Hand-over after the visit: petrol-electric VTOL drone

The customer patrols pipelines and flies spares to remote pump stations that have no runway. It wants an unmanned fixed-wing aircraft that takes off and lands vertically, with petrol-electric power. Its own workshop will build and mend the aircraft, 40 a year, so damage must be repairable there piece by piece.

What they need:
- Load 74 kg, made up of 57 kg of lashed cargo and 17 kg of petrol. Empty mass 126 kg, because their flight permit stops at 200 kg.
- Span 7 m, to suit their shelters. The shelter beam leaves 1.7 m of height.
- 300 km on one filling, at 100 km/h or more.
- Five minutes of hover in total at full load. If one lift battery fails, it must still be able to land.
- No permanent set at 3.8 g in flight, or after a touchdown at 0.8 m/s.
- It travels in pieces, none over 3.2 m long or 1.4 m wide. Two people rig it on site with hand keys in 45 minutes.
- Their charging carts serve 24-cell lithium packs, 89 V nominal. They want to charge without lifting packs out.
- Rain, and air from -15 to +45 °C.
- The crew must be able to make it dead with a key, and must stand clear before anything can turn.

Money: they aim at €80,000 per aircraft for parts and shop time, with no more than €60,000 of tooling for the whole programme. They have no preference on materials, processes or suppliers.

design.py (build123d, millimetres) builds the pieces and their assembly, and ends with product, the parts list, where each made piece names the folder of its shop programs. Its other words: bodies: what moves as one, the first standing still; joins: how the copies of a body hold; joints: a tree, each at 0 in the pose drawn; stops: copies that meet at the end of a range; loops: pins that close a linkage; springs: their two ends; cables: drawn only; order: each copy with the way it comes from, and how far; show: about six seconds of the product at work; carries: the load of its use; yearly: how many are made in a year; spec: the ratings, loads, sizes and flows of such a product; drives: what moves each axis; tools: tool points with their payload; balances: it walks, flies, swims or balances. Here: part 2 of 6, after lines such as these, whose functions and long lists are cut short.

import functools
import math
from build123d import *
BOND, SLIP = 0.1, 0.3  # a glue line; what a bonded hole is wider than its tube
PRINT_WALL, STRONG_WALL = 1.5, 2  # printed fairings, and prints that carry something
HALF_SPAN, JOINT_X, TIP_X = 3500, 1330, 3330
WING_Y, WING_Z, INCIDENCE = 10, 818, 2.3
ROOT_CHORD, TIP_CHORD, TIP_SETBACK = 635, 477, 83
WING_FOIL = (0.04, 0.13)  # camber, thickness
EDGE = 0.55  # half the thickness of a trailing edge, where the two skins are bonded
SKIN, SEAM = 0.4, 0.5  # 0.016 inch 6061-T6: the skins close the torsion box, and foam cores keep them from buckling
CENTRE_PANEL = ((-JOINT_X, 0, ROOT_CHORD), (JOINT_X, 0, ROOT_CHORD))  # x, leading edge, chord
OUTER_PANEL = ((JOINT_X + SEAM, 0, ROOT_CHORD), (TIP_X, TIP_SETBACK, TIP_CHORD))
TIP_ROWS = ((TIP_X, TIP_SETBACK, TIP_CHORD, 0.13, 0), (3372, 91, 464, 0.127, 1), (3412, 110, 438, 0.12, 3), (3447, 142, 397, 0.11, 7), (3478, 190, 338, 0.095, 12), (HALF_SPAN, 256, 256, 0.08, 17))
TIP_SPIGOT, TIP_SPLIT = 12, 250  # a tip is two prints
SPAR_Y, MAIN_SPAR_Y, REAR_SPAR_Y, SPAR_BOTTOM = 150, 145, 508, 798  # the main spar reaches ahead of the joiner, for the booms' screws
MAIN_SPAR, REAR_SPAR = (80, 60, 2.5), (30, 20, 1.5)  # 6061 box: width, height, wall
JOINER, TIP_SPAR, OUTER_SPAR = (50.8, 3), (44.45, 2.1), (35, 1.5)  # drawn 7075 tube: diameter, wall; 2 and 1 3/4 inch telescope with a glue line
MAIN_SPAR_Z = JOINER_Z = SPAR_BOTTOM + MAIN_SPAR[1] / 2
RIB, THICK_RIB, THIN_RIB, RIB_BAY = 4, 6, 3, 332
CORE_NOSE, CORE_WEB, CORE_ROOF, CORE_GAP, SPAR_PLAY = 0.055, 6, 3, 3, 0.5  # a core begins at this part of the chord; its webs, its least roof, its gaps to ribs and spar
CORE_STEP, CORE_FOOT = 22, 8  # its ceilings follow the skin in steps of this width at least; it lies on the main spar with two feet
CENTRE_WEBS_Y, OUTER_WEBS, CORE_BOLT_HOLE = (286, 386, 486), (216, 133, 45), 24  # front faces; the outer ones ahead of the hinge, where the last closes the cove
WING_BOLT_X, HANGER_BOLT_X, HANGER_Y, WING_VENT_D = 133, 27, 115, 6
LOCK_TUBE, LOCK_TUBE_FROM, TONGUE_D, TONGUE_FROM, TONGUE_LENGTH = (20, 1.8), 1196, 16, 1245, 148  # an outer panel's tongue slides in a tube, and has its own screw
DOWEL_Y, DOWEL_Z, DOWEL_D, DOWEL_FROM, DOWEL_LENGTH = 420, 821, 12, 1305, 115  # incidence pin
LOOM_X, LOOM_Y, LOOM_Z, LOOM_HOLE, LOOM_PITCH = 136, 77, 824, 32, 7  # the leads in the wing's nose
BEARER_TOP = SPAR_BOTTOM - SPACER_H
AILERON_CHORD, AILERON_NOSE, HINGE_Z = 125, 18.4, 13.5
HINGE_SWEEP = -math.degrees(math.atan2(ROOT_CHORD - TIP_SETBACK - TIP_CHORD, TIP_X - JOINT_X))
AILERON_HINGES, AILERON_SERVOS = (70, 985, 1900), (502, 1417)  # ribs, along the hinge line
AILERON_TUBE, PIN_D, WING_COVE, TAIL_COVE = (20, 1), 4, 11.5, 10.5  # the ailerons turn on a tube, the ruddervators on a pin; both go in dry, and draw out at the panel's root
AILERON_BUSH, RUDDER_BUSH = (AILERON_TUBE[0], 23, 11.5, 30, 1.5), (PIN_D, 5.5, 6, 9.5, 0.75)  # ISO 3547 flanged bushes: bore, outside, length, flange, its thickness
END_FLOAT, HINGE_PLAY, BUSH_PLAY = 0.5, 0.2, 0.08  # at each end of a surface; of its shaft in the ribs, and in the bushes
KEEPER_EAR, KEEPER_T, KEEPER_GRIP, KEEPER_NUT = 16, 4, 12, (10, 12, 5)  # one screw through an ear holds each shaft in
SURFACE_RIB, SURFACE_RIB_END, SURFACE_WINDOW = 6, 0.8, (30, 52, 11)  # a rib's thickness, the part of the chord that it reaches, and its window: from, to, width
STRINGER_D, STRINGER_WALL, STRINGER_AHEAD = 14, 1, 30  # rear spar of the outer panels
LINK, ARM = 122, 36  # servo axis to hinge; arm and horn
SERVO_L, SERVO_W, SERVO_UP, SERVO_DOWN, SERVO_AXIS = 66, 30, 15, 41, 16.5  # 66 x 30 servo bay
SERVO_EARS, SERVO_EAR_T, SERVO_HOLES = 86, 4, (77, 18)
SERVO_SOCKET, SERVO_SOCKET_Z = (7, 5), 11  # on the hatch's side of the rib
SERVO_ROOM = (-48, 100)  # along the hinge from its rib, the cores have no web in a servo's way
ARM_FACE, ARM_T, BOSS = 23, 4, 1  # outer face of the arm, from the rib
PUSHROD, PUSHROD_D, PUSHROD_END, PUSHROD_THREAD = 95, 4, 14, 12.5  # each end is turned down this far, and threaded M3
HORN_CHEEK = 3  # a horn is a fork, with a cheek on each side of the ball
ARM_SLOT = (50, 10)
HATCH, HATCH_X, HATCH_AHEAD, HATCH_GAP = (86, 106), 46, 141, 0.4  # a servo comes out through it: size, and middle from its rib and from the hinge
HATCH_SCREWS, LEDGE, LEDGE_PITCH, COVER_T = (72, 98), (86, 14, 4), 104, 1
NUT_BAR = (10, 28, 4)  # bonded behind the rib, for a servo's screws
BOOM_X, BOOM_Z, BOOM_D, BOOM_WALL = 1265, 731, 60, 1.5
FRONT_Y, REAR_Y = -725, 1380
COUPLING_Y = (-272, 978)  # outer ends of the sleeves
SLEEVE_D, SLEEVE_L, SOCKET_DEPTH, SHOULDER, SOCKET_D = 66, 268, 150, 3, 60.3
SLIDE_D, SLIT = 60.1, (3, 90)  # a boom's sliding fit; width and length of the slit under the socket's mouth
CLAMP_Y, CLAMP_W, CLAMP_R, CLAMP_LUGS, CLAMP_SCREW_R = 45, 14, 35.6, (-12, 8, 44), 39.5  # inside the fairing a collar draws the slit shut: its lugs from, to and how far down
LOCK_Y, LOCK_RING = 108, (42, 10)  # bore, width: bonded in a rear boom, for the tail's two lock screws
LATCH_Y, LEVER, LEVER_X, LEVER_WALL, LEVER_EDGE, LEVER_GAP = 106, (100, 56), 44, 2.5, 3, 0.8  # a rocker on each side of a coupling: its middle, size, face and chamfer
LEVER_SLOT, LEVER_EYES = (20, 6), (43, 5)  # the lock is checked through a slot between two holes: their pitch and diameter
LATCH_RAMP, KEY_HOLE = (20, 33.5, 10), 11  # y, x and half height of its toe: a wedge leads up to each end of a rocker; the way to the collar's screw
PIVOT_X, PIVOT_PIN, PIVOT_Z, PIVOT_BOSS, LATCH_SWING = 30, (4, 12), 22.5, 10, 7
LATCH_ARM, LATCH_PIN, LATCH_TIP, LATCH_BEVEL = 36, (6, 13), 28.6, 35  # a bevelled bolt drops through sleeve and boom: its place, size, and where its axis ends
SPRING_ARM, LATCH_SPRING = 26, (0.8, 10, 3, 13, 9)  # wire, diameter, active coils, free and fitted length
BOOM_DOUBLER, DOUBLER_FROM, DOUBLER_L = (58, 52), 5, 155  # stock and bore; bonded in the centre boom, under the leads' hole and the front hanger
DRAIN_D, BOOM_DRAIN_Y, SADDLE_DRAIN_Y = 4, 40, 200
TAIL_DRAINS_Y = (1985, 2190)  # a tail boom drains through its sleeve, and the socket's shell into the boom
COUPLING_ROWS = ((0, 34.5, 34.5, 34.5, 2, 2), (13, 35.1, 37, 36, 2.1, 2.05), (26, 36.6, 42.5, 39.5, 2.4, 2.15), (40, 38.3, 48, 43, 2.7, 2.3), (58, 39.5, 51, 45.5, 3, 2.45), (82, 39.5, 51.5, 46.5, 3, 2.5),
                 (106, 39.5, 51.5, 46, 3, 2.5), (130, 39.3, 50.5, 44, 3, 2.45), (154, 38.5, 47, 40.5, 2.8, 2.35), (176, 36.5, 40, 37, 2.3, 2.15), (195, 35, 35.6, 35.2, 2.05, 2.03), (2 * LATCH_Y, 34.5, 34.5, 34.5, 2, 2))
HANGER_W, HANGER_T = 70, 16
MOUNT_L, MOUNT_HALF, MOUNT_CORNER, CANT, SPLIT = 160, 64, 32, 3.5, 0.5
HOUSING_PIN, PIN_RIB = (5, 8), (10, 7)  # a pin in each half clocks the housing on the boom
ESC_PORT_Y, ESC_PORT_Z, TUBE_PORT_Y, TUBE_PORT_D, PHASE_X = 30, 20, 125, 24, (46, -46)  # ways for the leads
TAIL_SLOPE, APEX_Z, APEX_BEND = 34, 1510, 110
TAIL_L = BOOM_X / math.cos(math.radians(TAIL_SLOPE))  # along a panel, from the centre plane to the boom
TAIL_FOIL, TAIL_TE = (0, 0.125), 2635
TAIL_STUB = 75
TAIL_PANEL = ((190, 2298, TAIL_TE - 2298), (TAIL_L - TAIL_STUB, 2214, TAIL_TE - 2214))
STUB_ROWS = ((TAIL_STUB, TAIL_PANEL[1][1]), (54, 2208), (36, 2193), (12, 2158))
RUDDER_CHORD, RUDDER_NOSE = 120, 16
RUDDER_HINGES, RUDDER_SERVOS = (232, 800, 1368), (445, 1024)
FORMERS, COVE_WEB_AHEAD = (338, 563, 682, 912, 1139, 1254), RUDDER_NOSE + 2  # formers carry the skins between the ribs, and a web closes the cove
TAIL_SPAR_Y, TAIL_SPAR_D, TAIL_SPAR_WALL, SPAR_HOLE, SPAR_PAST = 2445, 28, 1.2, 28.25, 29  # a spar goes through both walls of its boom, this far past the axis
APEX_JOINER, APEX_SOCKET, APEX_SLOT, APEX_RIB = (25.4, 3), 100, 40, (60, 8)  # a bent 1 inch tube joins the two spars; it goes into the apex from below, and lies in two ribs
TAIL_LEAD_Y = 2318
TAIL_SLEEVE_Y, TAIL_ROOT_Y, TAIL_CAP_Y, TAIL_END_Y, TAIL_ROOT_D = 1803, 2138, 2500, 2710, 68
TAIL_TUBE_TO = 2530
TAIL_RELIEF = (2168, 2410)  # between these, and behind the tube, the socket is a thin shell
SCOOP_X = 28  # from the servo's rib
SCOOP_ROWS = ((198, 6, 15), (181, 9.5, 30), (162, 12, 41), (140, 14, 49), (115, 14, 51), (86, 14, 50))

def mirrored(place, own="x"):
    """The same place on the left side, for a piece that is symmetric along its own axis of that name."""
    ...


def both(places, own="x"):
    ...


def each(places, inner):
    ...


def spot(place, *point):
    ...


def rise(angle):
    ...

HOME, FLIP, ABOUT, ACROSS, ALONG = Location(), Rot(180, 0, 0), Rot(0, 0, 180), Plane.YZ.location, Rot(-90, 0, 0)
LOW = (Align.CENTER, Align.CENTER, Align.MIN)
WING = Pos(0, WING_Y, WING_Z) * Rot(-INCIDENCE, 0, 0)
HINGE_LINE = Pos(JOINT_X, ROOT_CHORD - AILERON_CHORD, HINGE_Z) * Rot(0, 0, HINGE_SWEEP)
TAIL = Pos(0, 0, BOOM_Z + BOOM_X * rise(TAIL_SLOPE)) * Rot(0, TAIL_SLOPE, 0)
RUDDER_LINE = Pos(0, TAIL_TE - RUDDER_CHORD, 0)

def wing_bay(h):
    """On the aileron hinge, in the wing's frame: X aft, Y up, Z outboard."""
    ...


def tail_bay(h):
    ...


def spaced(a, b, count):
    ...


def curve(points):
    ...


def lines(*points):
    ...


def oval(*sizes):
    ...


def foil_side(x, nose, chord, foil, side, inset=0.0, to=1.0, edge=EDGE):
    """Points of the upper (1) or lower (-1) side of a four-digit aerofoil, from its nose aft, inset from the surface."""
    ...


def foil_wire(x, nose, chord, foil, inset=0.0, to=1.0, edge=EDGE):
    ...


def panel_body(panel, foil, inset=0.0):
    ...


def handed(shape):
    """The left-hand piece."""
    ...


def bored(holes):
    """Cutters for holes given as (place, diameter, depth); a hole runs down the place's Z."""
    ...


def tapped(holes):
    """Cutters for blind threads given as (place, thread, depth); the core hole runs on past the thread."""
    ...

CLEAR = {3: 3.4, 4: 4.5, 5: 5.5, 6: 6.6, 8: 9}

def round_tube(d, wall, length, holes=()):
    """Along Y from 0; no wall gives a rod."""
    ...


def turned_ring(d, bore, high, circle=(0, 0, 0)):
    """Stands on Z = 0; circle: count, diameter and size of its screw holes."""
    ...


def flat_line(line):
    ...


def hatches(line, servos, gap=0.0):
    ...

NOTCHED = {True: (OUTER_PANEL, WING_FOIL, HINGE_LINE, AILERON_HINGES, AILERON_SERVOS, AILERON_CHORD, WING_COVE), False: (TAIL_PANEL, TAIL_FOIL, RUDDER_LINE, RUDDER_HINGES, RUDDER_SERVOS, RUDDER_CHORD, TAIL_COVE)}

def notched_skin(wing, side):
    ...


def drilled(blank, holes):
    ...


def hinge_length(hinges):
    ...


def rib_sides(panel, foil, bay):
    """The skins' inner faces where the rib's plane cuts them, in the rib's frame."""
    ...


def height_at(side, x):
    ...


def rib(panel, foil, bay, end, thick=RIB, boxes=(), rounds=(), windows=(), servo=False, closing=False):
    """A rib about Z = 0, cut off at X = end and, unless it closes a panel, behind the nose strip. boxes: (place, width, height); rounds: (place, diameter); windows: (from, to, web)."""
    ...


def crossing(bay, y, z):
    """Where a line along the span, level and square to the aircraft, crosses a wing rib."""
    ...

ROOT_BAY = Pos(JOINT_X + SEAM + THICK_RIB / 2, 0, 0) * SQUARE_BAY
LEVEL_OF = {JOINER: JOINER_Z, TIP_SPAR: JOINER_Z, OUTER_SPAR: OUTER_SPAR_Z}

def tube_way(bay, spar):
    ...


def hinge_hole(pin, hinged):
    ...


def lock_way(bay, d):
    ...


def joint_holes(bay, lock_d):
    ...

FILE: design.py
def make_root_rib():
    """The aileron tube and its keeper draw out through the keyhole on the hinge line."""
    keyhole = (HOME, AILERON_TUBE[0] + 3), (Pos(KEEPER_EAR - 1, 0), 15)
    return rib(OUTER_PANEL, WING_FOIL, ROOT_BAY, 85, THICK_RIB, (), (tube_way(ROOT_BAY, JOINER), *joint_holes(ROOT_BAY, TONGUE_D), *keyhole), ((-190, -155, 14), (-58, -38, 12)), closing=True)


def outer_rib(h, spar, windows, rounds=()):
    bay, hinged = wing_bay(h), h in AILERON_HINGES
    holes = (tube_way(bay, spar), (Pos(-STRINGER_AHEAD, 0), STRINGER_D + SLIP), *hinge_hole(AILERON_TUBE[0], hinged), *rounds)
    return rib(OUTER_PANEL, WING_FOIL, bay, 85 if hinged else -AILERON_NOSE - 1, RIB, (), holes, windows, h in AILERON_SERVOS)


def make_inner_hinge_rib():
    bay = wing_bay(AILERON_HINGES[0])
    return outer_rib(AILERON_HINGES[0], JOINER, ((-298, -282, 14), (-190, -155, 12)), ((crossing(bay, DOWEL_Y, DOWEL_Z), DOWEL_D + 0.5), lock_way(bay, TONGUE_D + 0.2)))


def make_inner_servo_rib():
    return outer_rib(AILERON_SERVOS[0], JOINER, ((-280, -222, 12),))


def make_middle_hinge_rib():
    return outer_rib(AILERON_HINGES[1], TIP_SPAR, ((-262, -85, 10),))


def make_outer_servo_rib():
    return outer_rib(AILERON_SERVOS[1], OUTER_SPAR, ((-244, -218, 14),))


def make_outer_hinge_rib():
    return outer_rib(AILERON_HINGES[2], OUTER_SPAR, ((-255, -75, 9),))


def tail_rib(h, windows=()):
    hinged, hinge_y = h in RUDDER_HINGES, RUDDER_LINE.position.Y
    rounds = [*hinge_hole(PIN_D, hinged), (Pos(TAIL_SPAR_Y - hinge_y, 0), TAIL_SPAR_D + SLIP)]
    if h >= RUDDER_SERVOS[0]:
        rounds.append((Pos(TAIL_LEAD_Y - hinge_y, 0), 16))
    return rib(TAIL_PANEL, TAIL_FOIL, tail_bay(h), 80 if hinged else -COVE_WEB_AHEAD - THIN_RIB, THIN_RIB if h in FORMERS else RIB, (), rounds, windows, h in RUDDER_SERVOS)


def former(k):
    return tail_rib(FORMERS[k], ((-162, -110, 7),))


def make_first_fin_former():
    return former(0)


def make_second_fin_former():
    return former(1)


def make_third_fin_former():
    return former(2)


def make_fourth_fin_former():
    return former(3)


def make_fifth_fin_former():
    return former(4)


def make_sixth_fin_former():
    return former(5)


def cove_web(k):
    """Between two hinge ribs, X along the hinge: it carries the skins' rear edges and makes the panel a closed box."""
    ends = (RUDDER_HINGES[k] + RIB / 2 + BOND, RUDDER_HINGES[k + 1] - RIB / 2 - BOND)
    edge = [(h, height_at(rib_sides(TAIL_PANEL, TAIL_FOIL, tail_bay(h))[0], -COVE_WEB_AHEAD)) for h in ends]
    with BuildPart() as web:
        with BuildSketch():
            Polygon(*((h, -z) for h, z in edge), *edge[::-1], align=None)
        extrude(amount=THIN_RIB / 2, both=True)
    return web.part


def make_upper_cove_web():
    return cove_web(0)


def make_lower_cove_web():
    return cove_web(1)


def make_top_fin_rib():
    return tail_rib(RUDDER_HINGES[0], ((-165, -108, 7),))


def make_upper_servo_rib():
    return tail_rib(RUDDER_SERVOS[0])


def make_middle_fin_rib():
    return tail_rib(RUDDER_HINGES[1], ((-162, -112, 8),))


def make_lower_servo_rib():
    return tail_rib(RUDDER_SERVOS[1])


def make_bottom_fin_rib():
    return tail_rib(RUDDER_HINGES[2], ((-160, -114, 9), (-258, -232, 8)))


# ================================================================ wing cores
def under_skin(panel, point, side):
    """The height of the glue line inside a wing skin, over or under a point."""
    _, nose, chord = row_at(panel, point.X)
    return spot(WING, foil_side(point.X, nose, chord, WING_FOIL, side, SKIN + BOND, (point.Y - WING_Y - nose) / chord)[-1]).Z


def core_layout(panel, plan, length, spar, spar_y, spar_z, webs, gap=None):
    """A core stands on its webs, X along the span from its inner end and Y aft. Gives its place, its outline, its grooves as (name, corners, ceiling), and the axis and radius of the vault over a round spar."""
    def edge(y_at):
        a, b = (spot(plan.inverse(), x, y_at(x), 0) for x, *_ in panel)
        return [(x, a.Y + (b.Y - a.Y) * (x - a.X) / (b.X - a.X)) for x in (0, length)]

    def square(y, a=0, b=length):
        return [(a, y), (b, y)]

    def heights(side, *edges):
        return [under_skin(panel, spot(plan, *p, 0), side) for e in edges for p in e]

    def hollow(name, a, b):
        count = max(math.floor(min(q[1] - p[1] for p, q in zip(a, b)) / CORE_STEP), 1)
        steps = [[(x, y0 + (y1 - y0) * t) for (x, y0), (_, y1) in zip(a, b)] for t in spaced(0, 1, count + 1)]
        return [(name, p + q[::-1], math.floor(min(heights(1, p, q)) - bottom) - CORE_ROOF) for p, q in zip(steps, steps[1:])]

    def beside_spar(s, more=0):
        return edge(lambda x: spar_y + s * (spar[0] / 2 + SPAR_PLAY + more))

    nose = edge(lambda x: WING_Y + row_at(panel, x)[1] + CORE_NOSE * row_at(panel, x)[2])
    fronts, backs = [square(y) for y in webs], [square(y + CORE_WEB) for y in webs]
    bottom = round(max(heights(-1, beside_spar(1), *backs)), 1)
    channels = [step for name, a, b in zip(("front", "middle", "rear"), (beside_spar(1, CORE_WEB), *backs), fronts) for step in hollow(f"{name} channel", a, b)]
    boxed = spar == MAIN_SPAR
    on_spar = spar_z - bottom + (spar[1] / 2 + BOND if boxed else 0)
    vault = None if boxed else ([Vector(*p, on_spar) for p in edge(lambda x: spar_y)], spar[0] / 2 + BOND)
    grooves = [*hollow("nose", nose, beside_spar(-1)), *channels, ("channel for the spar", beside_spar(-1) + beside_spar(1)[::-1], on_spar)]
    if boxed:
        grooves += [step for step in hollow("relief over the spar", beside_spar(-1, -CORE_FOOT), beside_spar(1, -CORE_FOOT)) if step[2] > on_spar]
    if gap:
        grooves.append(("room for the servo", square(webs[0] - CORE_WEB, *gap) + square(webs[1] + 2 * CORE_WEB, *gap)[::-1], min(ceiling for *_, ceiling in channels)))
    return Pos(0, 0, bottom) * plan, nose + backs[-1][::-1], grooves, vault


def core_length(a, b):
    return b - a - RIB - 2 * CORE_GAP


@functools.cache
def core_of(bay):
    """The centre panel's core (bay None), or one of the outer panel's four."""
    if bay is None:
        length = RIB_BAY - 2 * CORE_GAP
        return CENTRE_PANEL, *core_layout(CENTRE_PANEL, Pos(-length / 2, 0, 0), length, MAIN_SPAR, MAIN_SPAR_Y, MAIN_SPAR_Z, CENTRE_WEBS_Y)
    a, b = sorted(AILERON_HINGES + AILERON_SERVOS)[bay:bay + 2]
    start, length, spar = a + RIB / 2 + CORE_GAP, core_length(a, b), (JOINER, TIP_SPAR, OUTER_SPAR, OUTER_SPAR)[bay]
    plan = flat_line(Pos((WING * HINGE_LINE).position) * Rot(0, 0, HINGE_SWEEP)) * Pos(start, 0, 0)
    gap = (0, a + SERVO_ROOM[1] - start) if a in AILERON_SERVOS else (b + SERVO_ROOM[0] - start, length)
    return OUTER_PANEL, *core_layout(OUTER_PANEL, plan, length, spar, SPAR_Y, LEVEL_OF[spar], [-y for y in OUTER_WEBS], gap)


def core_crown(bay):
    """The curve of a core's top at each end of its panel, in the core's frame."""
    panel, place, *_ = core_of(bay)
    return [curve([spot(place.inverse() * WING, p) for p in foil_side(*row, WING_FOIL, 1, SKIN + BOND)]) for row in panel]


CORE_BOLT_HOLES = [(RIB_BAY / 2 - CORE_GAP + s * WING_BOLT_X, SPAR_Y) for s in (1, -1)]


@functools.cache
def wing_core(bay):
    """Rigid structural foam, bonded to both skins and to the spar."""
    _, _, outline, grooves, vault = core_of(bay)
    down = Vector(0, 0, -100)
    under_crown = Solid.make_loft([Wire([c, *lines(c @ 1, c @ 1 + down, c @ 0 + down, c @ 0)]) for c in core_crown(bay)], ruled=True)
    with BuildPart() as core:
        with BuildSketch():
            Polygon(*outline, align=None)
        extrude(amount=100)
        add(under_crown, mode=Mode.INTERSECT)
        for _, groove, ceiling in grooves:
            with BuildSketch():
                Polygon(*groove, align=None)
            extrude(amount=ceiling, mode=Mode.SUBTRACT)
        if bay is None:
            with Locations(*CORE_BOLT_HOLES):
                Hole(CORE_BOLT_HOLE / 2)
        else:
            (a, b), radius = vault
            add(Solid.make_cylinder(radius, 3 * (b - a).length, Plane(a - (b - a), x_dir=(0, 0, -1), z_dir=b - a)), mode=Mode.SUBTRACT)
    return core.part


def make_centre_core():
    return wing_core(None)


def make_right_first_core():
    return wing_core(0)


def make_right_second_core():
    return wing_core(1)


def make_right_third_core():
    return wing_core(2)


def make_right_fourth_core():
    return wing_core(3)


def make_left_first_core():
    return handed(wing_core(0))


def make_left_second_core():
    return handed(wing_core(1))


def make_left_third_core():
    return handed(wing_core(2))


def make_left_fourth_core():
    return handed(wing_core(3))


# ================================================================ wing tips
@functools.cache
def wing_tip():
    def sections(inset, to, rows):
        return [Pos(0, 0, up) * foil_wire(x, nose, chord, (WING_FOIL[0], thick), inset, to) for x, nose, chord, thick, up in rows]

    spigot_rows = [(x, TIP_SETBACK, TIP_CHORD, WING_FOIL[1], 0) for x in (TIP_X - TIP_SPIGOT, TIP_X + 1)]
    room = Solid.make_loft(sections(PRINT_WALL, 0.9, [(TIP_X + 3, *TIP_ROWS[0][1:]), *TIP_ROWS[1:-1]]))
    mouth = Solid.make_loft(sections(SKIN + BOND + PRINT_WALL + 0.2, 0.8, [(x + dx, *rest) for (x, *rest), dx in zip(spigot_rows, (-1, 4))]))
    with BuildPart() as tip:
        add(Solid.make_loft(sections(0, 1, TIP_ROWS)))
        add(Solid.make_loft(sections(SKIN + BOND, 0.86, spigot_rows)))
        add([room], mode=Mode.SUBTRACT)
        add([mouth], mode=Mode.SUBTRACT)
    return tip.part


@functools.cache
def make_right_tip_nose():
    return parted(wing_tip(), TIP_SPLIT, Keep.BOTTOM)


@functools.cache
def make_right_tip_tail():
    return parted(wing_tip(), TIP_SPLIT, Keep.TOP)


def make_left_tip_nose():
    return handed(make_right_tip_nose())


def make_left_tip_tail():
    return handed(make_right_tip_tail())


# ================================================================ control surfaces and linkages
def surface_outline(chord, nose, drop, inset):
    """About the hinge, from the upper trailing edge round the nose to the lower one."""
    upper, lower = ([p - start.normalized() * inset for p in (start, edge)] for side in (1, -1) for start, edge in [flank_of(chord, nose, drop, side)])
    return [*lines(*upper[::-1]), Edge.make_three_point_arc(upper[0], (inset - nose, 0), lower[0]), *lines(*lower)]


def flank_of(chord, nose, drop, side):
    """From where a flank leaves the nose to the trailing edge."""
    edge = Vector(chord, side * EDGE - drop)
    turn = math.atan2(edge.Y, edge.X) + side * math.acos(nose / edge.length)
    return Vector(nose * math.cos(turn), nose * math.sin(turn)), edge


AILERON, RUDDER = (AILERON_CHORD, AILERON_NOSE, HINGE_Z, AILERON_BUSH), (RUDDER_CHORD, RUDDER_NOSE, 0, RUDDER_BUSH)


def surface_length(hinges, bush):
    return hinges[1] - hinges[0] - RIB - 2 * (bush[4] + END_FLOAT)


def control_surface(sizes, hinges):
    """One sheet, rolled round the nose and bonded shut at the trailing edge."""
    outer, inner = (surface_outline(*sizes[:3], inset) for inset in (0, SKIN))
    with BuildPart() as surface:
        with BuildSketch():
            make_face([*outer, *inner, *lines(outer[0] @ 0, inner[0] @ 0), *lines(outer[-1] @ 1, inner[-1] @ 1)])
        extrude(amount=surface_length(hinges, sizes[3]) / 2, both=True)
    return surface.part


def surface_rib(chord, nose, drop, bush):
    """The ribs at the ends carry the bushes; the shaft passes free through the others."""
    edges, (first, last, wide) = surface_outline(chord, nose, drop, SKIN + BOND), SURFACE_WINDOW
    with BuildPart() as part:
        with BuildSketch():
            make_face([*edges, *lines(edges[-1] @ 1, edges[0] @ 0)])
            with Locations((SURFACE_RIB_END * chord, 0)):
                Rectangle(chord, chord, align=(Align.MIN, Align.CENTER), mode=Mode.SUBTRACT)
            Circle(bush[1] / 2 + BOND, mode=Mode.SUBTRACT)
            with Locations(Rot(0, 0, -math.degrees(math.atan2(drop, chord))) * Pos((first + last) / 2, 0)):
                SlotCenterToCenter(last - first, wide, mode=Mode.SUBTRACT)
        extrude(amount=SURFACE_RIB / 2, both=True)
    return part.part


@functools.cache
def make_aileron_rib():
    return surface_rib(*AILERON)


@functools.cache
def make_ruddervator_rib():
    return surface_rib(*RUDDER)


@functools.cache
def make_aileron():
    return control_surface(AILERON, AILERON_HINGES)


@functools.cache
def make_ruddervator():
    return control_surface(RUDDER, RUDDER_HINGES)


def flanged_bush(bore, d, length, flange, thick):
    """Its flange lies on Z = 0; it is bonded in on the bench, before the surface meets its shaft."""
    with BuildPart() as bush:
        Cylinder(flange / 2, thick, align=LOW)
        with Locations(FLIP):
            Cylinder(d / 2, length - thick, align=LOW)
        Hole((bore + BUSH_PLAY) / 2)
    return bush.part


@functools.cache
def make_aileron_bush():
    return flanged_bush(*AILERON_BUSH)


@functools.cache
def make_ruddervator_bush():
    return flanged_bush(*RUDDER_BUSH)


def keeper(d, plug=0, socket=0):
    """Bonded on the end of a hinge shaft, which runs up Z; its ear lies under Z = 0."""
    with BuildPart() as part:
        with BuildSketch():
            Circle(d / 2)
            with Locations((KEEPER_EAR / 2, 0)):
                SlotCenterToCenter(KEEPER_EAR, 9)
        extrude(amount=-KEEPER_T)
        with Locations((KEEPER_EAR, 0)):
            Hole(CLEAR[3] / 2)
        if plug:
            Cylinder(plug / 2, KEEPER_GRIP, align=LOW)
            Hole(plug / 2 - 2)
        else:
            with Locations(FLIP):
                Cylinder(d / 2, KEEPER_GRIP + 2, align=LOW)
                Cylinder(socket / 2, KEEPER_GRIP, align=LOW, mode=Mode.SUBTRACT)
    return part.part


def make_aileron_keeper():
    return keeper(AILERON_TUBE[0], plug=AILERON_TUBE[0] - 2 * (AILERON_TUBE[1] + BOND))


def make_ruddervator_keeper():
    return keeper(10, socket=PIN_D + 2 * BOND)


KEEPER_THREADS = [(HOME, 3, KEEPER_NUT[2])]


@functools.cache
def make_keeper_nut():
    return tapped_bar(KEEPER_NUT, KEEPER_THREADS)


def horn(sizes):
    """Two triangular cheeks on a foot that is bonded under the surface; their eyes lie ARM below the hinge, and its screw draws them tight on the ball."""
    start, edge = flank_of(*sizes[:3], -1)
    way = (edge - start).normalized()
    foot = Plane(start + way * 4, x_dir=way, z_dir=(0, 0, 1)).location * Pos(0, -0.1)
    with BuildPart() as part:
        with BuildSketch():
            with Locations(foot):
                Rectangle(72, 2.5, align=(Align.MIN, Align.MAX))
        extrude(amount=9)
        with BuildSketch(Plane.XY.offset(ROD_END_FEMALE_B / 2 + BOSS)):
            with Locations((0, -ARM)):
                Circle(6)
            Polygon(spot(foot, 1, -1), (-5, -ARM + 3.3), (1.5, -ARM - 5.8), spot(foot, 68, -2), spot(foot, 68, -1), align=None)
        extrude(amount=HORN_CHEEK)
        with Locations((0, -ARM, ROD_END_FEMALE_B / 2)):
            Cone(3, 3 + BOSS, BOSS, align=LOW)  # its slope leads the ball in
        mirror(about=Plane.XY)
        with Locations((0, -ARM)):
            Hole(3.2 / 2)
    return part.part


@functools.cache
def make_aileron_horn():
    return horn(AILERON)


@functools.cache
def make_tail_horn():
    return horn(RUDDER)


@functools.cache
def make_servo_case():
    middle = SERVO_AXIS - SERVO_L / 2
    with BuildPart() as case:
        with BuildSketch(Plane.XY.offset(-SERVO_DOWN)):
            with Locations((middle, 0)):
                RectangleRounded(SERVO_L, SERVO_W, 2.5)
        extrude(amount=SERVO_DOWN + SERVO_UP)
        with BuildSketch():
            with Locations((middle, 0)):
                RectangleRounded(SERVO_EARS, SERVO_W - 2, 2.5)
                with GridLocations(*SERVO_HOLES, 2, 2):
                    Circle(CLEAR[3] / 2, mode=Mode.SUBTRACT)
        extrude(amount=SERVO_EAR_T)
        with Locations(Pos(SERVO_AXIS - SERVO_L, 0, SERVO_SOCKET_Z) * Rot(0, -90, 0)):
            Cylinder(SERVO_SOCKET[0] / 2, SERVO_SOCKET[1], align=LOW)
        with Locations((0, 0, SERVO_UP)):
            Cylinder(9, 2, align=LOW)
        with Locations((0, 0, SERVO_UP + 2)):
            Hole(4.03, 14)
    return case.part


@functools.cache
def make_servo_output():
    """The splined output with its clamped arm, tapped M3."""
    with BuildPart() as output:
        with BuildSketch(Plane.XY.offset(ARM_FACE - ARM_T)):
            Circle(8)
            with Locations((0, -ARM)):
                Circle(4.5)
            Polygon((-6.5, 0), (-4.5, -ARM), (4.5, -ARM), (6.5, 0), align=None)
        extrude(amount=ARM_T)
        with Locations((0, -ARM, ARM_FACE)):
            Cylinder(3, 2 * BOSS)
            Cylinder(1.5, 3 * ARM_T, mode=Mode.SUBTRACT)
        with Locations((0, 0, SERVO_UP - 11.9)):
            Cylinder(4, ARM_FACE - SERVO_UP + 11, align=LOW)
    return output.part


ROD_END_FEMALE_D = 3  # bore in the ball (H7)
ROD_END_FEMALE_TH = 3  # thread
ROD_END_FEMALE_B = 6  # ball width
ROD_END_FEMALE_C = 4.5  # eye width
ROD_END_FEMALE_HEAD = 12  # eye diameter
ROD_END_FEMALE_BALL = 7.94  # ball diameter
ROD_END_FEMALE_H = 21  # ball's centre to the end of the shank
ROD_END_FEMALE_TL = 10  # thread length
ROD_END_FEMALE_NECK = 6.5  # shank diameter
ROD_END_FEMALE_AF = 7  # hexagon across flats
ROD_END_FEMALE_HEX = 3  # hexagon length


@functools.cache
def make_rod_end_female_body():
    with BuildPart() as body:
        with Locations(Location((0, 0, 0), (90, 0, 0))):
            Cylinder(ROD_END_FEMALE_HEAD / 2, ROD_END_FEMALE_C)
        fillet(body.edges().filter_by(GeomType.CIRCLE), ROD_END_FEMALE_C * 0.15)
        with Locations((0, 0, -ROD_END_FEMALE_H)):
            Cylinder(ROD_END_FEMALE_NECK / 2, ROD_END_FEMALE_H - ROD_END_FEMALE_BALL / 4 - ROD_END_FEMALE_HEAD / 4, align=(Align.CENTER, Align.CENTER, Align.MIN))
        with BuildSketch(Plane.XY.offset(-ROD_END_FEMALE_H)):
            RegularPolygon(ROD_END_FEMALE_AF / 2, 6, major_radius=False)
        extrude(amount=ROD_END_FEMALE_HEX)
        with Locations((0, 0, -ROD_END_FEMALE_H)):
            Cylinder(ROD_END_FEMALE_TH / 2, ROD_END_FEMALE_TL, align=(Align.CENTER, Align.CENTER, Align.MIN), mode=Mode.SUBTRACT)  # tapped
        with Locations(Location((0, ROD_END_FEMALE_C / 2, 0), (90, 0, 0)), Location((0, -ROD_END_FEMALE_C / 2, 0), (90, 0, 0))):
            Cylinder(ROD_END_FEMALE_BALL * 0.35 + ROD_END_FEMALE_HEAD * 0.15, ROD_END_FEMALE_C * 0.1, mode=Mode.SUBTRACT)  # the race lies a little below the eye's faces
        Sphere(ROD_END_FEMALE_BALL / 2 + 0.03, mode=Mode.SUBTRACT)
    return body.part

@functools.cache
def make_rod_end_female_ball():
    with BuildPart() as ball:
        Sphere(ROD_END_FEMALE_BALL / 2)
        Box(ROD_END_FEMALE_BALL, ROD_END_FEMALE_B, ROD_END_FEMALE_BALL, mode=Mode.INTERSECT)
        with Locations(Location((0, 0, 0), (90, 0, 0))):
            Cylinder(ROD_END_FEMALE_D / 2, ROD_END_FEMALE_B, mode=Mode.SUBTRACT)
    return ball.part


PUSHROD_THREADS = [(end, 3, PUSHROD_THREAD) for end in (HOME, Pos(0, 0, -PUSHROD) * FLIP)]


@functools.cache
def make_pushrod():
    """Hangs under Z = 0."""
    with BuildPart() as rod:
        with Locations((0, 0, -PUSHROD / 2)):
            Cylinder(1.5, PUSHROD)
            Cylinder(PUSHROD_D / 2, PUSHROD - 2 * PUSHROD_END)
        ends = rod.edges().filter_by(GeomType.CIRCLE).sort_by(Axis.Z)
        chamfer([ends[0], ends[-1]], LEAD_IN)
    return rod.part


def tapped_bar(size, holes):
    """Flat bar that hangs under Z = 0."""
    with BuildPart() as bar:
        Box(*size, align=(Align.CENTER, Align.CENTER, Align.MAX))
        add(bored(holes), mode=Mode.SUBTRACT)
    return bar.part


NUT_BAR_THREADS = [(Pos(0, s * SERVO_HOLES[1] / 2, 0), 3, NUT_BAR[2]) for s in (1, -1)]
LEDGE_THREADS = [(Pos(s * HATCH_SCREWS[0] / 2, (LEDGE_PITCH - HATCH_SCREWS[1]) / 2, 0), 3, LEDGE[2]) for s in (1, -1)]


@functools.cache
def make_nut_bar():
    return tapped_bar(NUT_BAR, NUT_BAR_THREADS)


@functools.cache
def make_hatch_ledge():
    """Bonded inside the skin, with half of its width under the cover."""
    return tapped_bar(LEDGE, LEDGE_THREADS)


def row_at(panel, x):
    return [a + (b - a) * (x - panel[0][0]) / (panel[1][0] - panel[0][0]) for a, b in zip(*panel)]


def on_hatch(wing, h, ahead=0.0):
    """On the glue line inside a lower skin, that far ahead of the middle of a hatch: X along the hinge, Y ahead, Z outward."""
    panel, foil, line, *_ = NOTCHED[wing]

    def point(along, aft):
        x, y, _ = spot(line, h + HATCH_X + along, aft - ahead - HATCH_AHEAD, 0)
        _, nose, chord = row_at(panel, x)
        return foil_side(x, nose, chord, foil, -1, SKIN + BOND, (y - nose) / chord)[-1]

    along = point(30, 0) - point(-30, 0)
    return Plane(point(0, 0), x_dir=along, z_dir=(point(0, 5) - point(0, -5)).cross(along)).location


def ledges_of(wing, h):
    """Under the wing, which is flat there, both lie in the cover's plane."""
    return [(on_hatch(wing, h) * Pos(0, s * LEDGE_PITCH / 2, 0) if wing else on_hatch(wing, h, s * LEDGE_PITCH / 2)) * turn for s, turn in ((1, ABOUT), (-1, HOME))]


def cover_screws(wing, h):
    return each(ledges_of(wing, h), [p * Pos(0, 0, COVER_T) for p, *_ in LEDGE_THREADS])


ARM_Z = RIB / 2 + ARM_FACE - ARM_T / 2  # from the middle of the rib


@functools.cache
def make_servo_cover():
    with BuildPart() as cover:
        with BuildSketch():
            RectangleRounded(HATCH[0] - 2 * HATCH_GAP, HATCH[1] - 2 * HATCH_GAP, 4)
            with GridLocations(*HATCH_SCREWS, 2, 2):
                Circle(CLEAR[3] / 2, mode=Mode.SUBTRACT)
            with Locations((ARM_Z - HATCH_X, LINK - HATCH_AHEAD)):
                SlotOverall(*ARM_SLOT, rotation=90, mode=Mode.SUBTRACT)
        extrude(amount=COVER_T)
    return cover.part


@functools.cache
def scoop(h):
    """The cover of a tail servo's hatch, with a hood over the arm that is open aft."""
    def hood(wall, rows):
        return RUDDER_LINE * Pos(h + SCOOP_X, 0, 0) * Solid.make_loft([oval(-ahead, half - wall, depth - wall, 4 - wall, 4.5, 2) for ahead, half, depth in rows])

    rows, plan = [row_at(TAIL_PANEL, x) for x in (h - 10, h + HATCH[0] + 20)], hatches(RUDDER_LINE, [h], HATCH_GAP)[0]
    hump, room = hood(0, SCOOP_ROWS), hood(PRINT_WALL, [*SCOOP_ROWS[1:-1], (SCOOP_ROWS[-1][0] - 2, *SCOOP_ROWS[-1][1:])])
    with BuildPart() as cover:
        add(panel_body(rows, TAIL_FOIL, SKIN + BOND - COVER_T))
        add(hump)
        extrude(plan, amount=80, dir=(0, 0, -1), mode=Mode.INTERSECT)
        add(panel_body(rows, TAIL_FOIL, SKIN), mode=Mode.SUBTRACT)
        add(room, mode=Mode.SUBTRACT)
        add(bored([(p * Pos(0, 0, 1), CLEAR[3], 4) for p in cover_screws(False, h)]), mode=Mode.SUBTRACT)
    return cover.part


def make_right_upper_scoop():
    return scoop(RUDDER_SERVOS[0])


def make_right_lower_scoop():
    return scoop(RUDDER_SERVOS[1])


def make_left_upper_scoop():
    return handed(make_right_upper_scoop())


def make_left_lower_scoop():
    return handed(make_right_lower_scoop())


# ================================================================ tail
def make_right_outer_fin_skin():
    return notched_skin(False, 1)


def make_right_inner_fin_skin():
    return notched_skin(False, -1)


def make_left_outer_fin_skin():
    return handed(make_right_outer_fin_skin())


def make_left_inner_fin_skin():
    return handed(make_right_inner_fin_skin())


APEX_KNEE = (TAIL.position.Z - APEX_Z) / math.sin(math.radians(TAIL_SLOPE))  # along a panel, where it would meet the flat crown
APEX_FLAT, APEX_LEG = APEX_KNEE * math.cos(math.radians(TAIL_SLOPE)) - APEX_BEND * rise(TAIL_SLOPE / 2), APEX_KNEE + APEX_BEND * rise(TAIL_SLOPE / 2)  # where a bend begins, and ends
TAIL_SPAR_FROM, TAIL_SPAR_TO = math.ceil(APEX_LEG) + 1, TAIL_L + SPAR_PAST
APEX_SCREW_X = TAIL_SPAR_FROM + 12
TAIL_SPAR_HOLES = [(Pos(0, APEX_SCREW_X - TAIL_SPAR_FROM, -TAIL_SPAR_D / 2) * FLIP, CLEAR[5], TAIL_SPAR_D / 2)]
APEX_SCREWS = both([TAIL * Pos(APEX_SCREW_X, TAIL_SPAR_Y, -TAIL_SPAR_D / 2) * FLIP])
APEX_THREADS = [(p * Pos(0, 0, (APEX_JOINER[0] - TAIL_SPAR_D) / 2), 5, APEX_JOINER[1] + 0.5) for p in APEX_SCREWS]


def make_tail_spar():
    return round_tube(TAIL_SPAR_D, TAIL_SPAR_WALL, TAIL_SPAR_TO - TAIL_SPAR_FROM, TAIL_SPAR_HOLES)


def apex_station(s):
    """A place on the tail's middle line, that far along it from the centre plane."""
    bend = APEX_BEND * math.radians(TAIL_SLOPE)
    turn = min(max(abs(s) - APEX_FLAT, 0), bend) / APEX_BEND
    place = Pos(min(abs(s), APEX_FLAT), 0, APEX_Z - APEX_BEND) * Rot(0, math.degrees(turn), 0) * Pos(max(abs(s) - APEX_FLAT - bend, 0), 0, APEX_BEND)
    return place if s >= 0 else mirrored(place)


def make_apex_joiner():
    bend = APEX_BEND * math.radians(TAIL_SLOPE)
    at = lambda s: spot(apex_station(s), 0, TAIL_SPAR_Y, 0)
    legs = [edge for s in (1, -1) for edge in (Edge.make_three_point_arc(*(at(s * (APEX_FLAT + bend * t)) for t in (0, 0.5, 1))), *lines(at(s * (APEX_FLAT + bend)), at(s * (APEX_FLAT + bend + APEX_SOCKET))))]
    path = Wire([*lines(at(-APEX_FLAT), at(APEX_FLAT)), *legs])
    with BuildPart() as joiner:
        with BuildSketch(Plane(path @ 0, z_dir=path % 0)):
            Circle(APEX_JOINER[0] / 2)
            Circle(APEX_JOINER[0] / 2 - APEX_JOINER[1], mode=Mode.SUBTRACT)
        sweep(path=path)
        add(bored(APEX_THREADS), mode=Mode.SUBTRACT)
    return joiner.part


def make_ruddervator_pin():
    return round_tube(PIN_D, 0, hinge_length(RUDDER_HINGES) + KEEPER_NUT[2] + KEEPER_GRIP)


@functools.cache
def apex_shell():
    """The flat crown of the tail, bent down at both ends: a fairing on the joiner."""
    end, nose, chord = TAIL_PANEL[0]
    whole = APEX_FLAT + APEX_BEND * math.radians(TAIL_SLOPE) + end - APEX_LEG

    def shell(inset, to, reach):
        return Solid.make_loft([apex_station(s) * foil_wire(0, nose, chord, TAIL_FOIL, inset, to) for s in spaced(-reach, reach, 17)])

    ribs = [Pos(s * APEX_RIB[0] - APEX_RIB[1] / 2, TAIL_SPAR_Y - APEX_SLOT, APEX_Z - APEX_SLOT) * Solid.make_box(APEX_RIB[1], 2 * APEX_SLOT, 2 * APEX_SLOT) for s in (1, -1)]
    room = shell(PRINT_WALL, 0.92, whole + 1).cut(*ribs)
    holes = [(Pos(APEX_FLAT, TAIL_SPAR_Y, APEX_Z) * Rot(0, 90, 0), APEX_JOINER[0] + SLIP, 2 * APEX_FLAT), *((p * Pos(0, 0, 10), KEY_HOLE, 10) for p in APEX_SCREWS)]
    holes.append((Pos(0, nose + 44, APEX_Z + 30), 8, 30))  # vent
    with BuildPart() as apex:
        add(shell(0, 1, whole))
        add(room, mode=Mode.SUBTRACT)
        for cutter in bored(holes):
            add(cutter, mode=Mode.SUBTRACT)
    return apex.part


def apex_slot(wide):
    """All that lies under the joiner's middle line."""
    knee, foot = (spot(TAIL, x, 0, 0) for x in (APEX_KNEE, 2 * TAIL_PANEL[0][0]))
    with BuildPart() as slot:
        with BuildSketch(Plane.XZ.offset(-TAIL_SPAR_Y)):
            Polygon((foot.X, foot.Z), (knee.X, knee.Z), (-knee.X, knee.Z), (-foot.X, foot.Z), align=None)
        extrude(amount=wide / 2, both=True)
    return slot.part


def make_apex():
    shell, slot = apex_shell(), apex_slot(APEX_SLOT)
    with BuildPart() as apex:
        add(shell)
        add(slot, mode=Mode.SUBTRACT)
    return apex.part


def make_apex_strip():
    """Closes the apex's underside behind the joiner"""
    shell, slot = apex_shell(), apex_slot(APEX_SLOT - SLIP)
    with BuildPart() as strip:
        add(shell)
        add(slot, mode=Mode.INTERSECT)
    return strip.part


@functools.cache
def tail_socket():
    """The ring on the boom and the foot of the panel; the boom runs along Y, the panel toward -X."""
    depth = TAIL_FOIL[1] * TAIL_PANEL[1][2]

    def stub(rows, inset=0.0, to=1.0):
        return Solid.make_loft([foil_wire(-x, nose, TAIL_TE - nose, (0, depth / (TAIL_TE - nose)), inset, to) for x, nose in rows])

    radius, shell = TAIL_ROOT_D / 2, TAIL_ROOT_D / 2 - PRINT_WALL
    room = stub([(TAIL_STUB + 1, STUB_ROWS[0][1]), (radius + 2, STUB_ROWS[0][1])], PRINT_WALL + 0.5, 0.9)
    room = room.cut(Solid.make_box(60, TAIL_SPAR_D + 10, 80, Plane((-TAIL_STUB - 5, TAIL_SPAR_Y - TAIL_SPAR_D / 2 - 5, -40))))
    holes = [(Pos(0, TAIL_ROOT_Y - 1, 0) * Rot(90, 0, 0), BOOM_D + 0.4, TAIL_END_Y - TAIL_ROOT_Y - 45),
             (Pos(-TAIL_STUB - 1, TAIL_SPAR_Y, 0) * Rot(0, -90, 0), TAIL_SPAR_D + SLIP, TAIL_STUB + 1 + SPAR_PAST + BOND), (Pos(-radius - 10, TAIL_LEAD_Y, 0) * Rot(0, -90, 0), 18, 25)]
    holes.append((Pos(0, TAIL_RELIEF[0], 0) * Rot(90, 0, 0), 2 * shell, TAIL_RELIEF[1] - TAIL_RELIEF[0]))
    foot = stub(STUB_ROWS)
    with BuildPart() as socket:
        with BuildSketch(Plane.XY):
            with BuildLine():
                Polyline((0, TAIL_END_Y), (0, TAIL_ROOT_Y), (radius, TAIL_ROOT_Y), (radius, TAIL_END_Y - radius))
                RadiusArc((radius, TAIL_END_Y - radius), (0, TAIL_END_Y), -radius)
            make_face()
        revolve(axis=Axis.Y)
        add(foot)
        add(room, mode=Mode.SUBTRACT)
        with BuildSketch(Plane.XY):
            with BuildLine():
                Polyline((0, TAIL_END_Y - PRINT_WALL), (0, TAIL_TUBE_TO), (shell, TAIL_TUBE_TO), (shell, TAIL_END_Y - radius))
                RadiusArc((shell, TAIL_END_Y - radius), (0, TAIL_END_Y - PRINT_WALL), -shell)
            make_face()
        revolve(axis=Axis.Y, mode=Mode.SUBTRACT)
        for cutter in bored(holes):
            add(cutter, mode=Mode.SUBTRACT)
    return socket.part


def parted(shape, y, keep):
    with BuildPart() as half:
        add(shape)
        split(bisect_by=Plane((0, y, 0), z_dir=(0, 1, 0)), keep=keep)
    return half.part


@functools.cache
def make_tail_root():
    return parted(tail_socket(), TAIL_CAP_Y, Keep.BOTTOM)  # root and cap are two prints


@functools.cache
def make_tail_cap():
    return parted(tail_socket(), TAIL_CAP_Y, Keep.TOP)


# ================================================================ booms
FRONT_TUBE_L = COUPLING_Y[0] + SOCKET_DEPTH - FRONT_Y + MOUNT_L / 2 + 5
TAIL_SLEEVE_L = TAIL_ROOT_Y - TAIL_SLEEVE_Y
REAR_TUBE_FROM, REAR_TUBE_TO = COUPLING_Y[1] - SOCKET_DEPTH, TAIL_SLEEVE_Y + SOCKET_DEPTH
CENTRE_TUBE_FROM, CENTRE_TUBE_TO = COUPLING_Y[0] + SOCKET_DEPTH + SHOULDER, REAR_TUBE_FROM - SHOULDER
TAIL_TUBE_FROM = REAR_TUBE_TO + SHOULDER
SIDES = (Rot(0, 90, 0), Rot(0, -90, 0))


def side_holes(y, d, radius=BOOM_D / 2):
    return [(Pos(0, y, 0) * side * Pos(0, 0, radius + 1), d, radius / 2) for side in SIDES]


def pin_holes(y):
    return [(Pos(0, y, 0) * turn * Pos(0, 0, BOOM_D / 2 + 1), HOUSING_PIN[0] + 0.1, 8) for turn in (HOME, FLIP)]


LOCK_HOLE = 5.2
LATCH_HOLES = side_holes(SOCKET_DEPTH - LATCH_Y + LATCH_ARM, CLEAR[LATCH_PIN[0]])
FRONT_TUBE_HOLES = [*pin_holes(COUPLING_Y[0] + SOCKET_DEPTH - FRONT_Y), *LATCH_HOLES, *side_holes(COUPLING_Y[0] + SOCKET_DEPTH - FRONT_Y - TUBE_PORT_Y, TUBE_PORT_D)]
REAR_TUBE_HOLES = [*pin_holes(REAR_Y - REAR_TUBE_FROM), *LATCH_HOLES, *side_holes(REAR_Y - TUBE_PORT_Y - REAR_TUBE_FROM, TUBE_PORT_D), *side_holes(TAIL_SLEEVE_Y + LOCK_Y - REAR_TUBE_FROM, LOCK_HOLE)]
CENTRE_TUBE_HOLES, DOUBLER_HOLES = ([(Pos(0, LOOM_Y - start, BOOM_D / 2 + 1), LOOM_HOLE, 15), (Pos(0, BOOM_DRAIN_Y - start, -BOOM_D / 2 - 1) * FLIP, DRAIN_D, 10)] for start in (CENTRE_TUBE_FROM, DOUBLER_FROM))
# one of each pair of drains lies at the bottom on the right side, and the other on the left
TAIL_TUBE_DRAINS = [(Pos(0, y - TAIL_TUBE_FROM, 0) * Rot(0, turn, 0) * Pos(0, 0, BOOM_D / 2 + 1), DRAIN_D, 10) for y in TAIL_DRAINS_Y for turn in (TAIL_SLOPE, 180 - TAIL_SLOPE)]
TAIL_TUBE_HOLES = [*side_holes(TAIL_LEAD_Y - TAIL_TUBE_FROM, 18)[1:], *side_holes(TAIL_SPAR_Y - TAIL_TUBE_FROM, SPAR_HOLE), *TAIL_TUBE_DRAINS]
TAIL_SLEEVE_DRAIN = (Pos(0, TAIL_DRAINS_Y[0] - TAIL_SLEEVE_Y, -SLEEVE_D / 2 - 1) * FLIP, DRAIN_D, 10)
COUPLING_HOLES, TAIL_SLEEVE_HOLES = side_holes(LATCH_Y - LATCH_ARM, CLEAR[LATCH_PIN[0]], SLEEVE_D / 2), side_holes(LOCK_Y, CLEAR[5], SLEEVE_D / 2)
BOOM_LINER_D = BOOM_D - 2 * BOOM_WALL - 2 * BOND
LOCK_RING_THREADS = [(Pos(0, 0, LOCK_RING[1] / 2) * side * Pos(0, 0, BOOM_LINER_D / 2), 5, (BOOM_LINER_D - LOCK_RING[0]) / 2) for side in SIDES]


def make_front_boom():
    return round_tube(BOOM_D, BOOM_WALL, FRONT_TUBE_L, FRONT_TUBE_HOLES)


def make_rear_boom():
    return round_tube(BOOM_D, BOOM_WALL, REAR_TUBE_TO - REAR_TUBE_FROM, REAR_TUBE_HOLES)


def make_centre_boom():
    return round_tube(BOOM_D, BOOM_WALL, CENTRE_TUBE_TO - CENTRE_TUBE_FROM, CENTRE_TUBE_HOLES)


def make_boom_doubler():
    return round_tube(BOOM_LINER_D, (BOOM_LINER_D - BOOM_DOUBLER[1]) / 2, DOUBLER_L, DOUBLER_HOLES)


def make_tail_boom():
    return round_tube(BOOM_D, BOOM_WALL, TAIL_TUBE_TO - TAIL_TUBE_FROM, TAIL_TUBE_HOLES)


def lock_ring_blank():
    return turned_ring(BOOM_LINER_D, *LOCK_RING)


@functools.cache
def make_lock_ring():
    blank = lock_ring_blank()
    with BuildPart() as ring:
        add(blank)
        add(bored([(p, d, depth + 1) for p, d, depth in LOCK_RING_THREADS]), mode=Mode.SUBTRACT)
    return ring.part


SLEEVE_CORE, LEAD_IN = 58, 0.5


def sleeve(length, holes):
    """Bonded on one tube; the other slides in to the shoulder."""
    outer, bore, slide, core = SLEEVE_D / 2, SOCKET_D / 2, SLIDE_D / 2, SLEEVE_CORE / 2
    with BuildPart() as part:
        with BuildSketch(Plane.XY) as wall:
            Polygon((slide + LEAD_IN, 0), (outer, 0), (outer, length), (bore + LEAD_IN, length), (bore, length - LEAD_IN), (bore, SOCKET_DEPTH + SHOULDER),
                    (core, SOCKET_DEPTH + SHOULDER), (core, SOCKET_DEPTH), (slide, SOCKET_DEPTH), (slide, LEAD_IN), align=None)
            chamfer(wall.vertices().group_by(Axis.X)[-1], LEAD_IN)
        revolve(axis=Axis.Y)
        add(bored(holes), mode=Mode.SUBTRACT)
    return part.part


def make_coupling_sleeve():
    blank = sleeve(SLEEVE_L, COUPLING_HOLES)
    with BuildPart() as part:
        add(blank)
        with BuildSketch(Plane.XY):
            SlotOverall(2 * SLIT[1], SLIT[0], rotation=90)
        extrude(amount=-SLEEVE_D, mode=Mode.SUBTRACT)
    return part.part


def make_tail_sleeve():
    return sleeve(TAIL_SLEEVE_L, [*TAIL_SLEEVE_HOLES, TAIL_SLEEVE_DRAIN])


CLAMP_SEAT = Pos(CLAMP_LUGS[1], -CLAMP_SCREW_R, CLAMP_W / 2) * SIDES[0]
CLAMP_HOLES = [(CLAMP_SEAT, CLEAR[5], CLAMP_LUGS[1])]
CLAMP_THREADS = [(Pos(CLAMP_LUGS[0], -CLAMP_SCREW_R, CLAMP_W / 2) * SIDES[1], 5, -CLAMP_LUGS[0] - SLIT[0] / 2)]


def clamp_outline():
    """Before it is slit; its lugs point to -Y."""
    first, last, down = CLAMP_LUGS
    with BuildSketch() as outline:
        Circle(CLAMP_R)
        with Locations(((first + last) / 2, 0)):
            RectangleRounded(last - first, down, 1, align=(Align.CENTER, Align.MAX))
        fillet([v for v in outline.vertices() if v.Y < 0 and abs(math.hypot(v.X, v.Y) - CLAMP_R) < 0.01 and first <= v.X <= last], SLIT[0] / 2 + 0.1)
        Circle((SLEEVE_D + BOND) / 2, mode=Mode.SUBTRACT)
    return outline.face()


def clamp_blank():
    outline = clamp_outline()
    with BuildPart() as clamp:
        extrude(outline, amount=CLAMP_W, dir=(0, 0, 1))
        Box(SLIT[0], 2 * CLAMP_R, CLAMP_W, align=(Align.CENTER, Align.MAX, Align.MIN), mode=Mode.SUBTRACT)
    return clamp.part


@functools.cache
def make_boom_clamp():
    return drilled(clamp_blank(), [*CLAMP_HOLES, *((p, d, depth + 1) for p, d, depth in CLAMP_THREADS)])


PIVOT = Pos(PIVOT_X, LATCH_Y, 0)  # a rocker's frame: X outward, Y toward the wing, Z along its pivot
PIVOTS, WELL_FLOOR = [PIVOT, Rot(0, 180, 0) * PIVOT], (SLEEVE_D + SLIP) / 2 + PRINT_WALL
PIVOT_HOLES = [(turn * Pos(0, 0, LEVER[1] / 2), PIVOT_PIN[0] + SLIP, PIVOT_BOSS) for turn in (HOME, FLIP)]


def along_boom(radius, first=-1, last=SLEEVE_L):
    return Solid.make_cylinder(radius, last - first, Plane((0, first, 0), z_dir=(0, 1, 0)))


def hump(wall=0.0):
    return Solid.make_loft([oval(y, half - wall, below - wall, above - wall, *full) for y, half, below, above, *full in COUPLING_ROWS])


def latch_ramp():
    """The wedge at the mouth's end of a rocker."""
    toe, toe_x, toe_half = LATCH_RAMP
    with BuildPart() as ramp:
        for y, x, half in ((toe, toe_x, toe_half), (LATCH_Y - LEVER[0] / 2, LEVER_X - 2, LEVER[1] / 2 - 2)):
            with BuildSketch(Plane.XZ.offset(-y)):
                RectangleRounded(2 * x, 2 * half, LEVER_EDGE)
        loft()
    return ramp.part


def latch_wells(grown=0.0):
    size = (LEVER_X, LEVER[0] + 2 * (LEVER_GAP + grown), LEVER[1] + 2 * (LEVER_GAP + grown))
    return [p * Pos(-PIVOT_X / 2 - grown, -size[1] / 2, -size[2] / 2) * Solid.make_box(*size) for p in PIVOTS]


@functools.cache
def coupling_fairing():
    """The hump round a coupling, with a well for each rocker; its halves are bonded on the sleeve by the floors of the wells."""
    ramp, pins = latch_ramp(), [p * turn * Pos(0, 0, LATCH_Y) for p in PIVOTS for turn in (HOME, FLIP)]
    hollow = hump(PRINT_WALL) & along_boom(2 * LEVER_X, COUPLING_ROWS[1][0], COUPLING_ROWS[-3][0])
    room = hollow.cut(*latch_wells(PRINT_WALL), *bored([(p, PIVOT_BOSS, LATCH_Y) for p in pins]))
    wells = [well - along_boom(WELL_FLOOR) for well in latch_wells()]
    holes = [*((p, PIVOT_PIN[0] + 2 * BOND, LATCH_Y - LEVER[1] / 2) for p in pins),
             *((p * Pos(PIVOT_BOSS, y, 0) * SIDES[0], d, 2 * PIVOT_BOSS) for p in PIVOTS for y, d in ((-LATCH_ARM, LATCH_PIN[0] + 2), (SPRING_ARM, LATCH_SPRING[1] + 2 * SLIP)))]
    with BuildPart() as fairing:
        add(hump())
        add(ramp)
        add(ramp.mirror(Plane.XZ.offset(-LATCH_Y)))
        for cutter in (room, *wells, along_boom((SLEEVE_D + SLIP) / 2), along_boom(CLAMP_R + SEAM, CLAMP_Y - CLAMP_W / 2 - SEAM, CLAMP_Y + CLAMP_W / 2 + SEAM), *bored(holes)):
            add(cutter, mode=Mode.SUBTRACT)
    return fairing.part


@functools.cache
def make_upper_coupling_fairing():
    whole = coupling_fairing()
    with BuildPart() as fairing:
        add(whole)
        split(bisect_by=Plane.XY, keep=Keep.TOP)
    return fairing.part


@functools.cache
def make_lower_coupling_fairing():
    """The key reaches the collar's screw from either side, and a hole in its belly drains it."""
    whole = coupling_fairing()
    with BuildPart() as fairing:
        add(whole)
        split(bisect_by=Plane.XY, keep=Keep.BOTTOM)
        with Locations((0, CLAMP_Y, -CLAMP_SCREW_R - 1)):
            Cylinder(KEY_HOLE / 2, 2 * LEVER_X, rotation=(0, 90, 0), mode=Mode.SUBTRACT)
        add(bored([(Pos(0, LATCH_Y, -SLEEVE_D / 2), DRAIN_D, LEVER_X)]), mode=Mode.SUBTRACT)
    return fairing.part


@functools.cache
def make_latch_lever():
    """A spring holds its bolt in; thumb and finger on the wing's ends of both rockers free the boom. At each end of its swing it lies on the floor of its well."""
    face, under, back = LEVER_X - PIVOT_X, LEVER_X - PIVOT_X - LEVER_WALL, -PIVOT_BOSS / 2
    floors = [Rot(0, 0, -swing) * PIVOT.inverse() * along_boom(WELL_FLOOR) for swing in (0, LATCH_SWING)]
    with BuildPart() as lever:
        with BuildSketch():
            Polygon((back, -PIVOT_BOSS), (back, PIVOT_BOSS), (0, LEVER[0] / 2 - 1), (face, LEVER[0] / 2 - 2), (face, -LEVER[0] / 2), (0, -LEVER[0] / 2), align=None)
        extrude(amount=LEVER[1] / 2, both=True)
        chamfer(lever.faces().sort_by(Axis.X)[-1].edges(), LEVER_EDGE)
        with BuildSketch(Plane.YZ.offset(under)):
            with Locations((-1, 0)):
                RectangleRounded(LEVER[0] - 2 - 2 * LEVER_WALL, LEVER[1] - 2 * LEVER_WALL, 2)
            with Locations((-LATCH_ARM, 0)):
                Circle(LATCH_PIN[0], mode=Mode.SUBTRACT)
        extrude(amount=back - face, mode=Mode.SUBTRACT)
        for turn in (HOME, FLIP):
            with Locations(turn * Pos(0, 0, PIVOT_Z)):
                Cylinder(PIVOT_BOSS / 2 - 1, LEVER[1] / 2 - PIVOT_Z, align=LOW)
        with BuildSketch(Plane.YZ.offset(under)):
            with Locations((SPRING_ARM, 0)):
                Circle(LATCH_SPRING[1] / 2 + STRONG_WALL)
        extrude(amount=-PRINT_WALL)
        with BuildSketch(Plane.YZ.offset(face)):
            SlotOverall(*LEVER_SLOT, rotation=90)
            with GridLocations(0, LEVER_EYES[0], 1, 2):
                Circle(LEVER_EYES[1] / 2)
        extrude(amount=-LEVER_WALL, mode=Mode.SUBTRACT)
        seats = ((-LATCH_ARM, LATCH_PIN[0] + 2 * BOND, LATCH_TIP + LATCH_PIN[1] + BOND), (SPRING_ARM, LATCH_SPRING[1] + 2 * SLIP, SLEEVE_D / 2 + LATCH_SPRING[4]))
        for cutter in (*floors, *bored([*PIVOT_HOLES, *((Pos(0, y, 0) * SIDES[1], d, x - PIVOT_X) for y, d, x in seats)])):
            add(cutter, mode=Mode.SUBTRACT)
    return lever.part


@functools.cache
def make_latch_bolt():
    """Along Y; its bevel faces the socket's mouth, so that the boom lifts it on the way in."""
    with BuildPart() as bolt:
        with BuildSketch(Plane.XZ.offset(LATCH_PIN[0])):
            Circle(LATCH_PIN[0] / 2)
        extrude(amount=-sum(LATCH_PIN))
        split(bisect_by=Plane((0, 0, 0), z_dir=(-rise(LATCH_BEVEL), 1, 0)))
    return bolt.part


@functools.cache
def make_latch_spring():
    wire, d, *_, fitted = LATCH_SPRING
    return turned_ring(d, d - 2 * wire, fitted)


HANGER_TOP = BEARER_TOP - BOOM_Z
HANGER_WINDOW = (34, 14, 5, HANGER_TOP - 15)  # width, height, corner, centre
HANGER_THREADS = [(Pos(s * HANGER_BOLT_X, HANGER_TOP, HANGER_T / 2) * ALONG, 6, 18) for s in (1, -1)]


def hanger_outline():
    with BuildSketch() as outline:
        with BuildLine():
            Polyline((HANGER_W / 2, 0), (HANGER_W / 2, HANGER_TOP), (-HANGER_W / 2, HANGER_TOP), (-HANGER_W / 2, 0))
            CenterArc((0, 0), HANGER_W / 2, 180, 180)
        make_face()
        Circle(SOCKET_D / 2, mode=Mode.SUBTRACT)
        with Locations((0, HANGER_WINDOW[3])):
            RectangleRounded(*HANGER_WINDOW[:3], mode=Mode.SUBTRACT)
    return outline.face()


@functools.cache
def make_boom_hanger():
    """Bonded round the boom and bolted up to a spar"""
    outline = hanger_outline()
    with BuildPart() as hanger:
        extrude(outline, amount=HANGER_T, dir=(0, 0, 1))
        chamfer([e for e in hanger.edges().filter_by(GeomType.CIRCLE) if abs(e.radius - SOCKET_D / 2) < 0.01], LEAD_IN)
        add(tapped(HANGER_THREADS), mode=Mode.SUBTRACT)
    return hanger.part
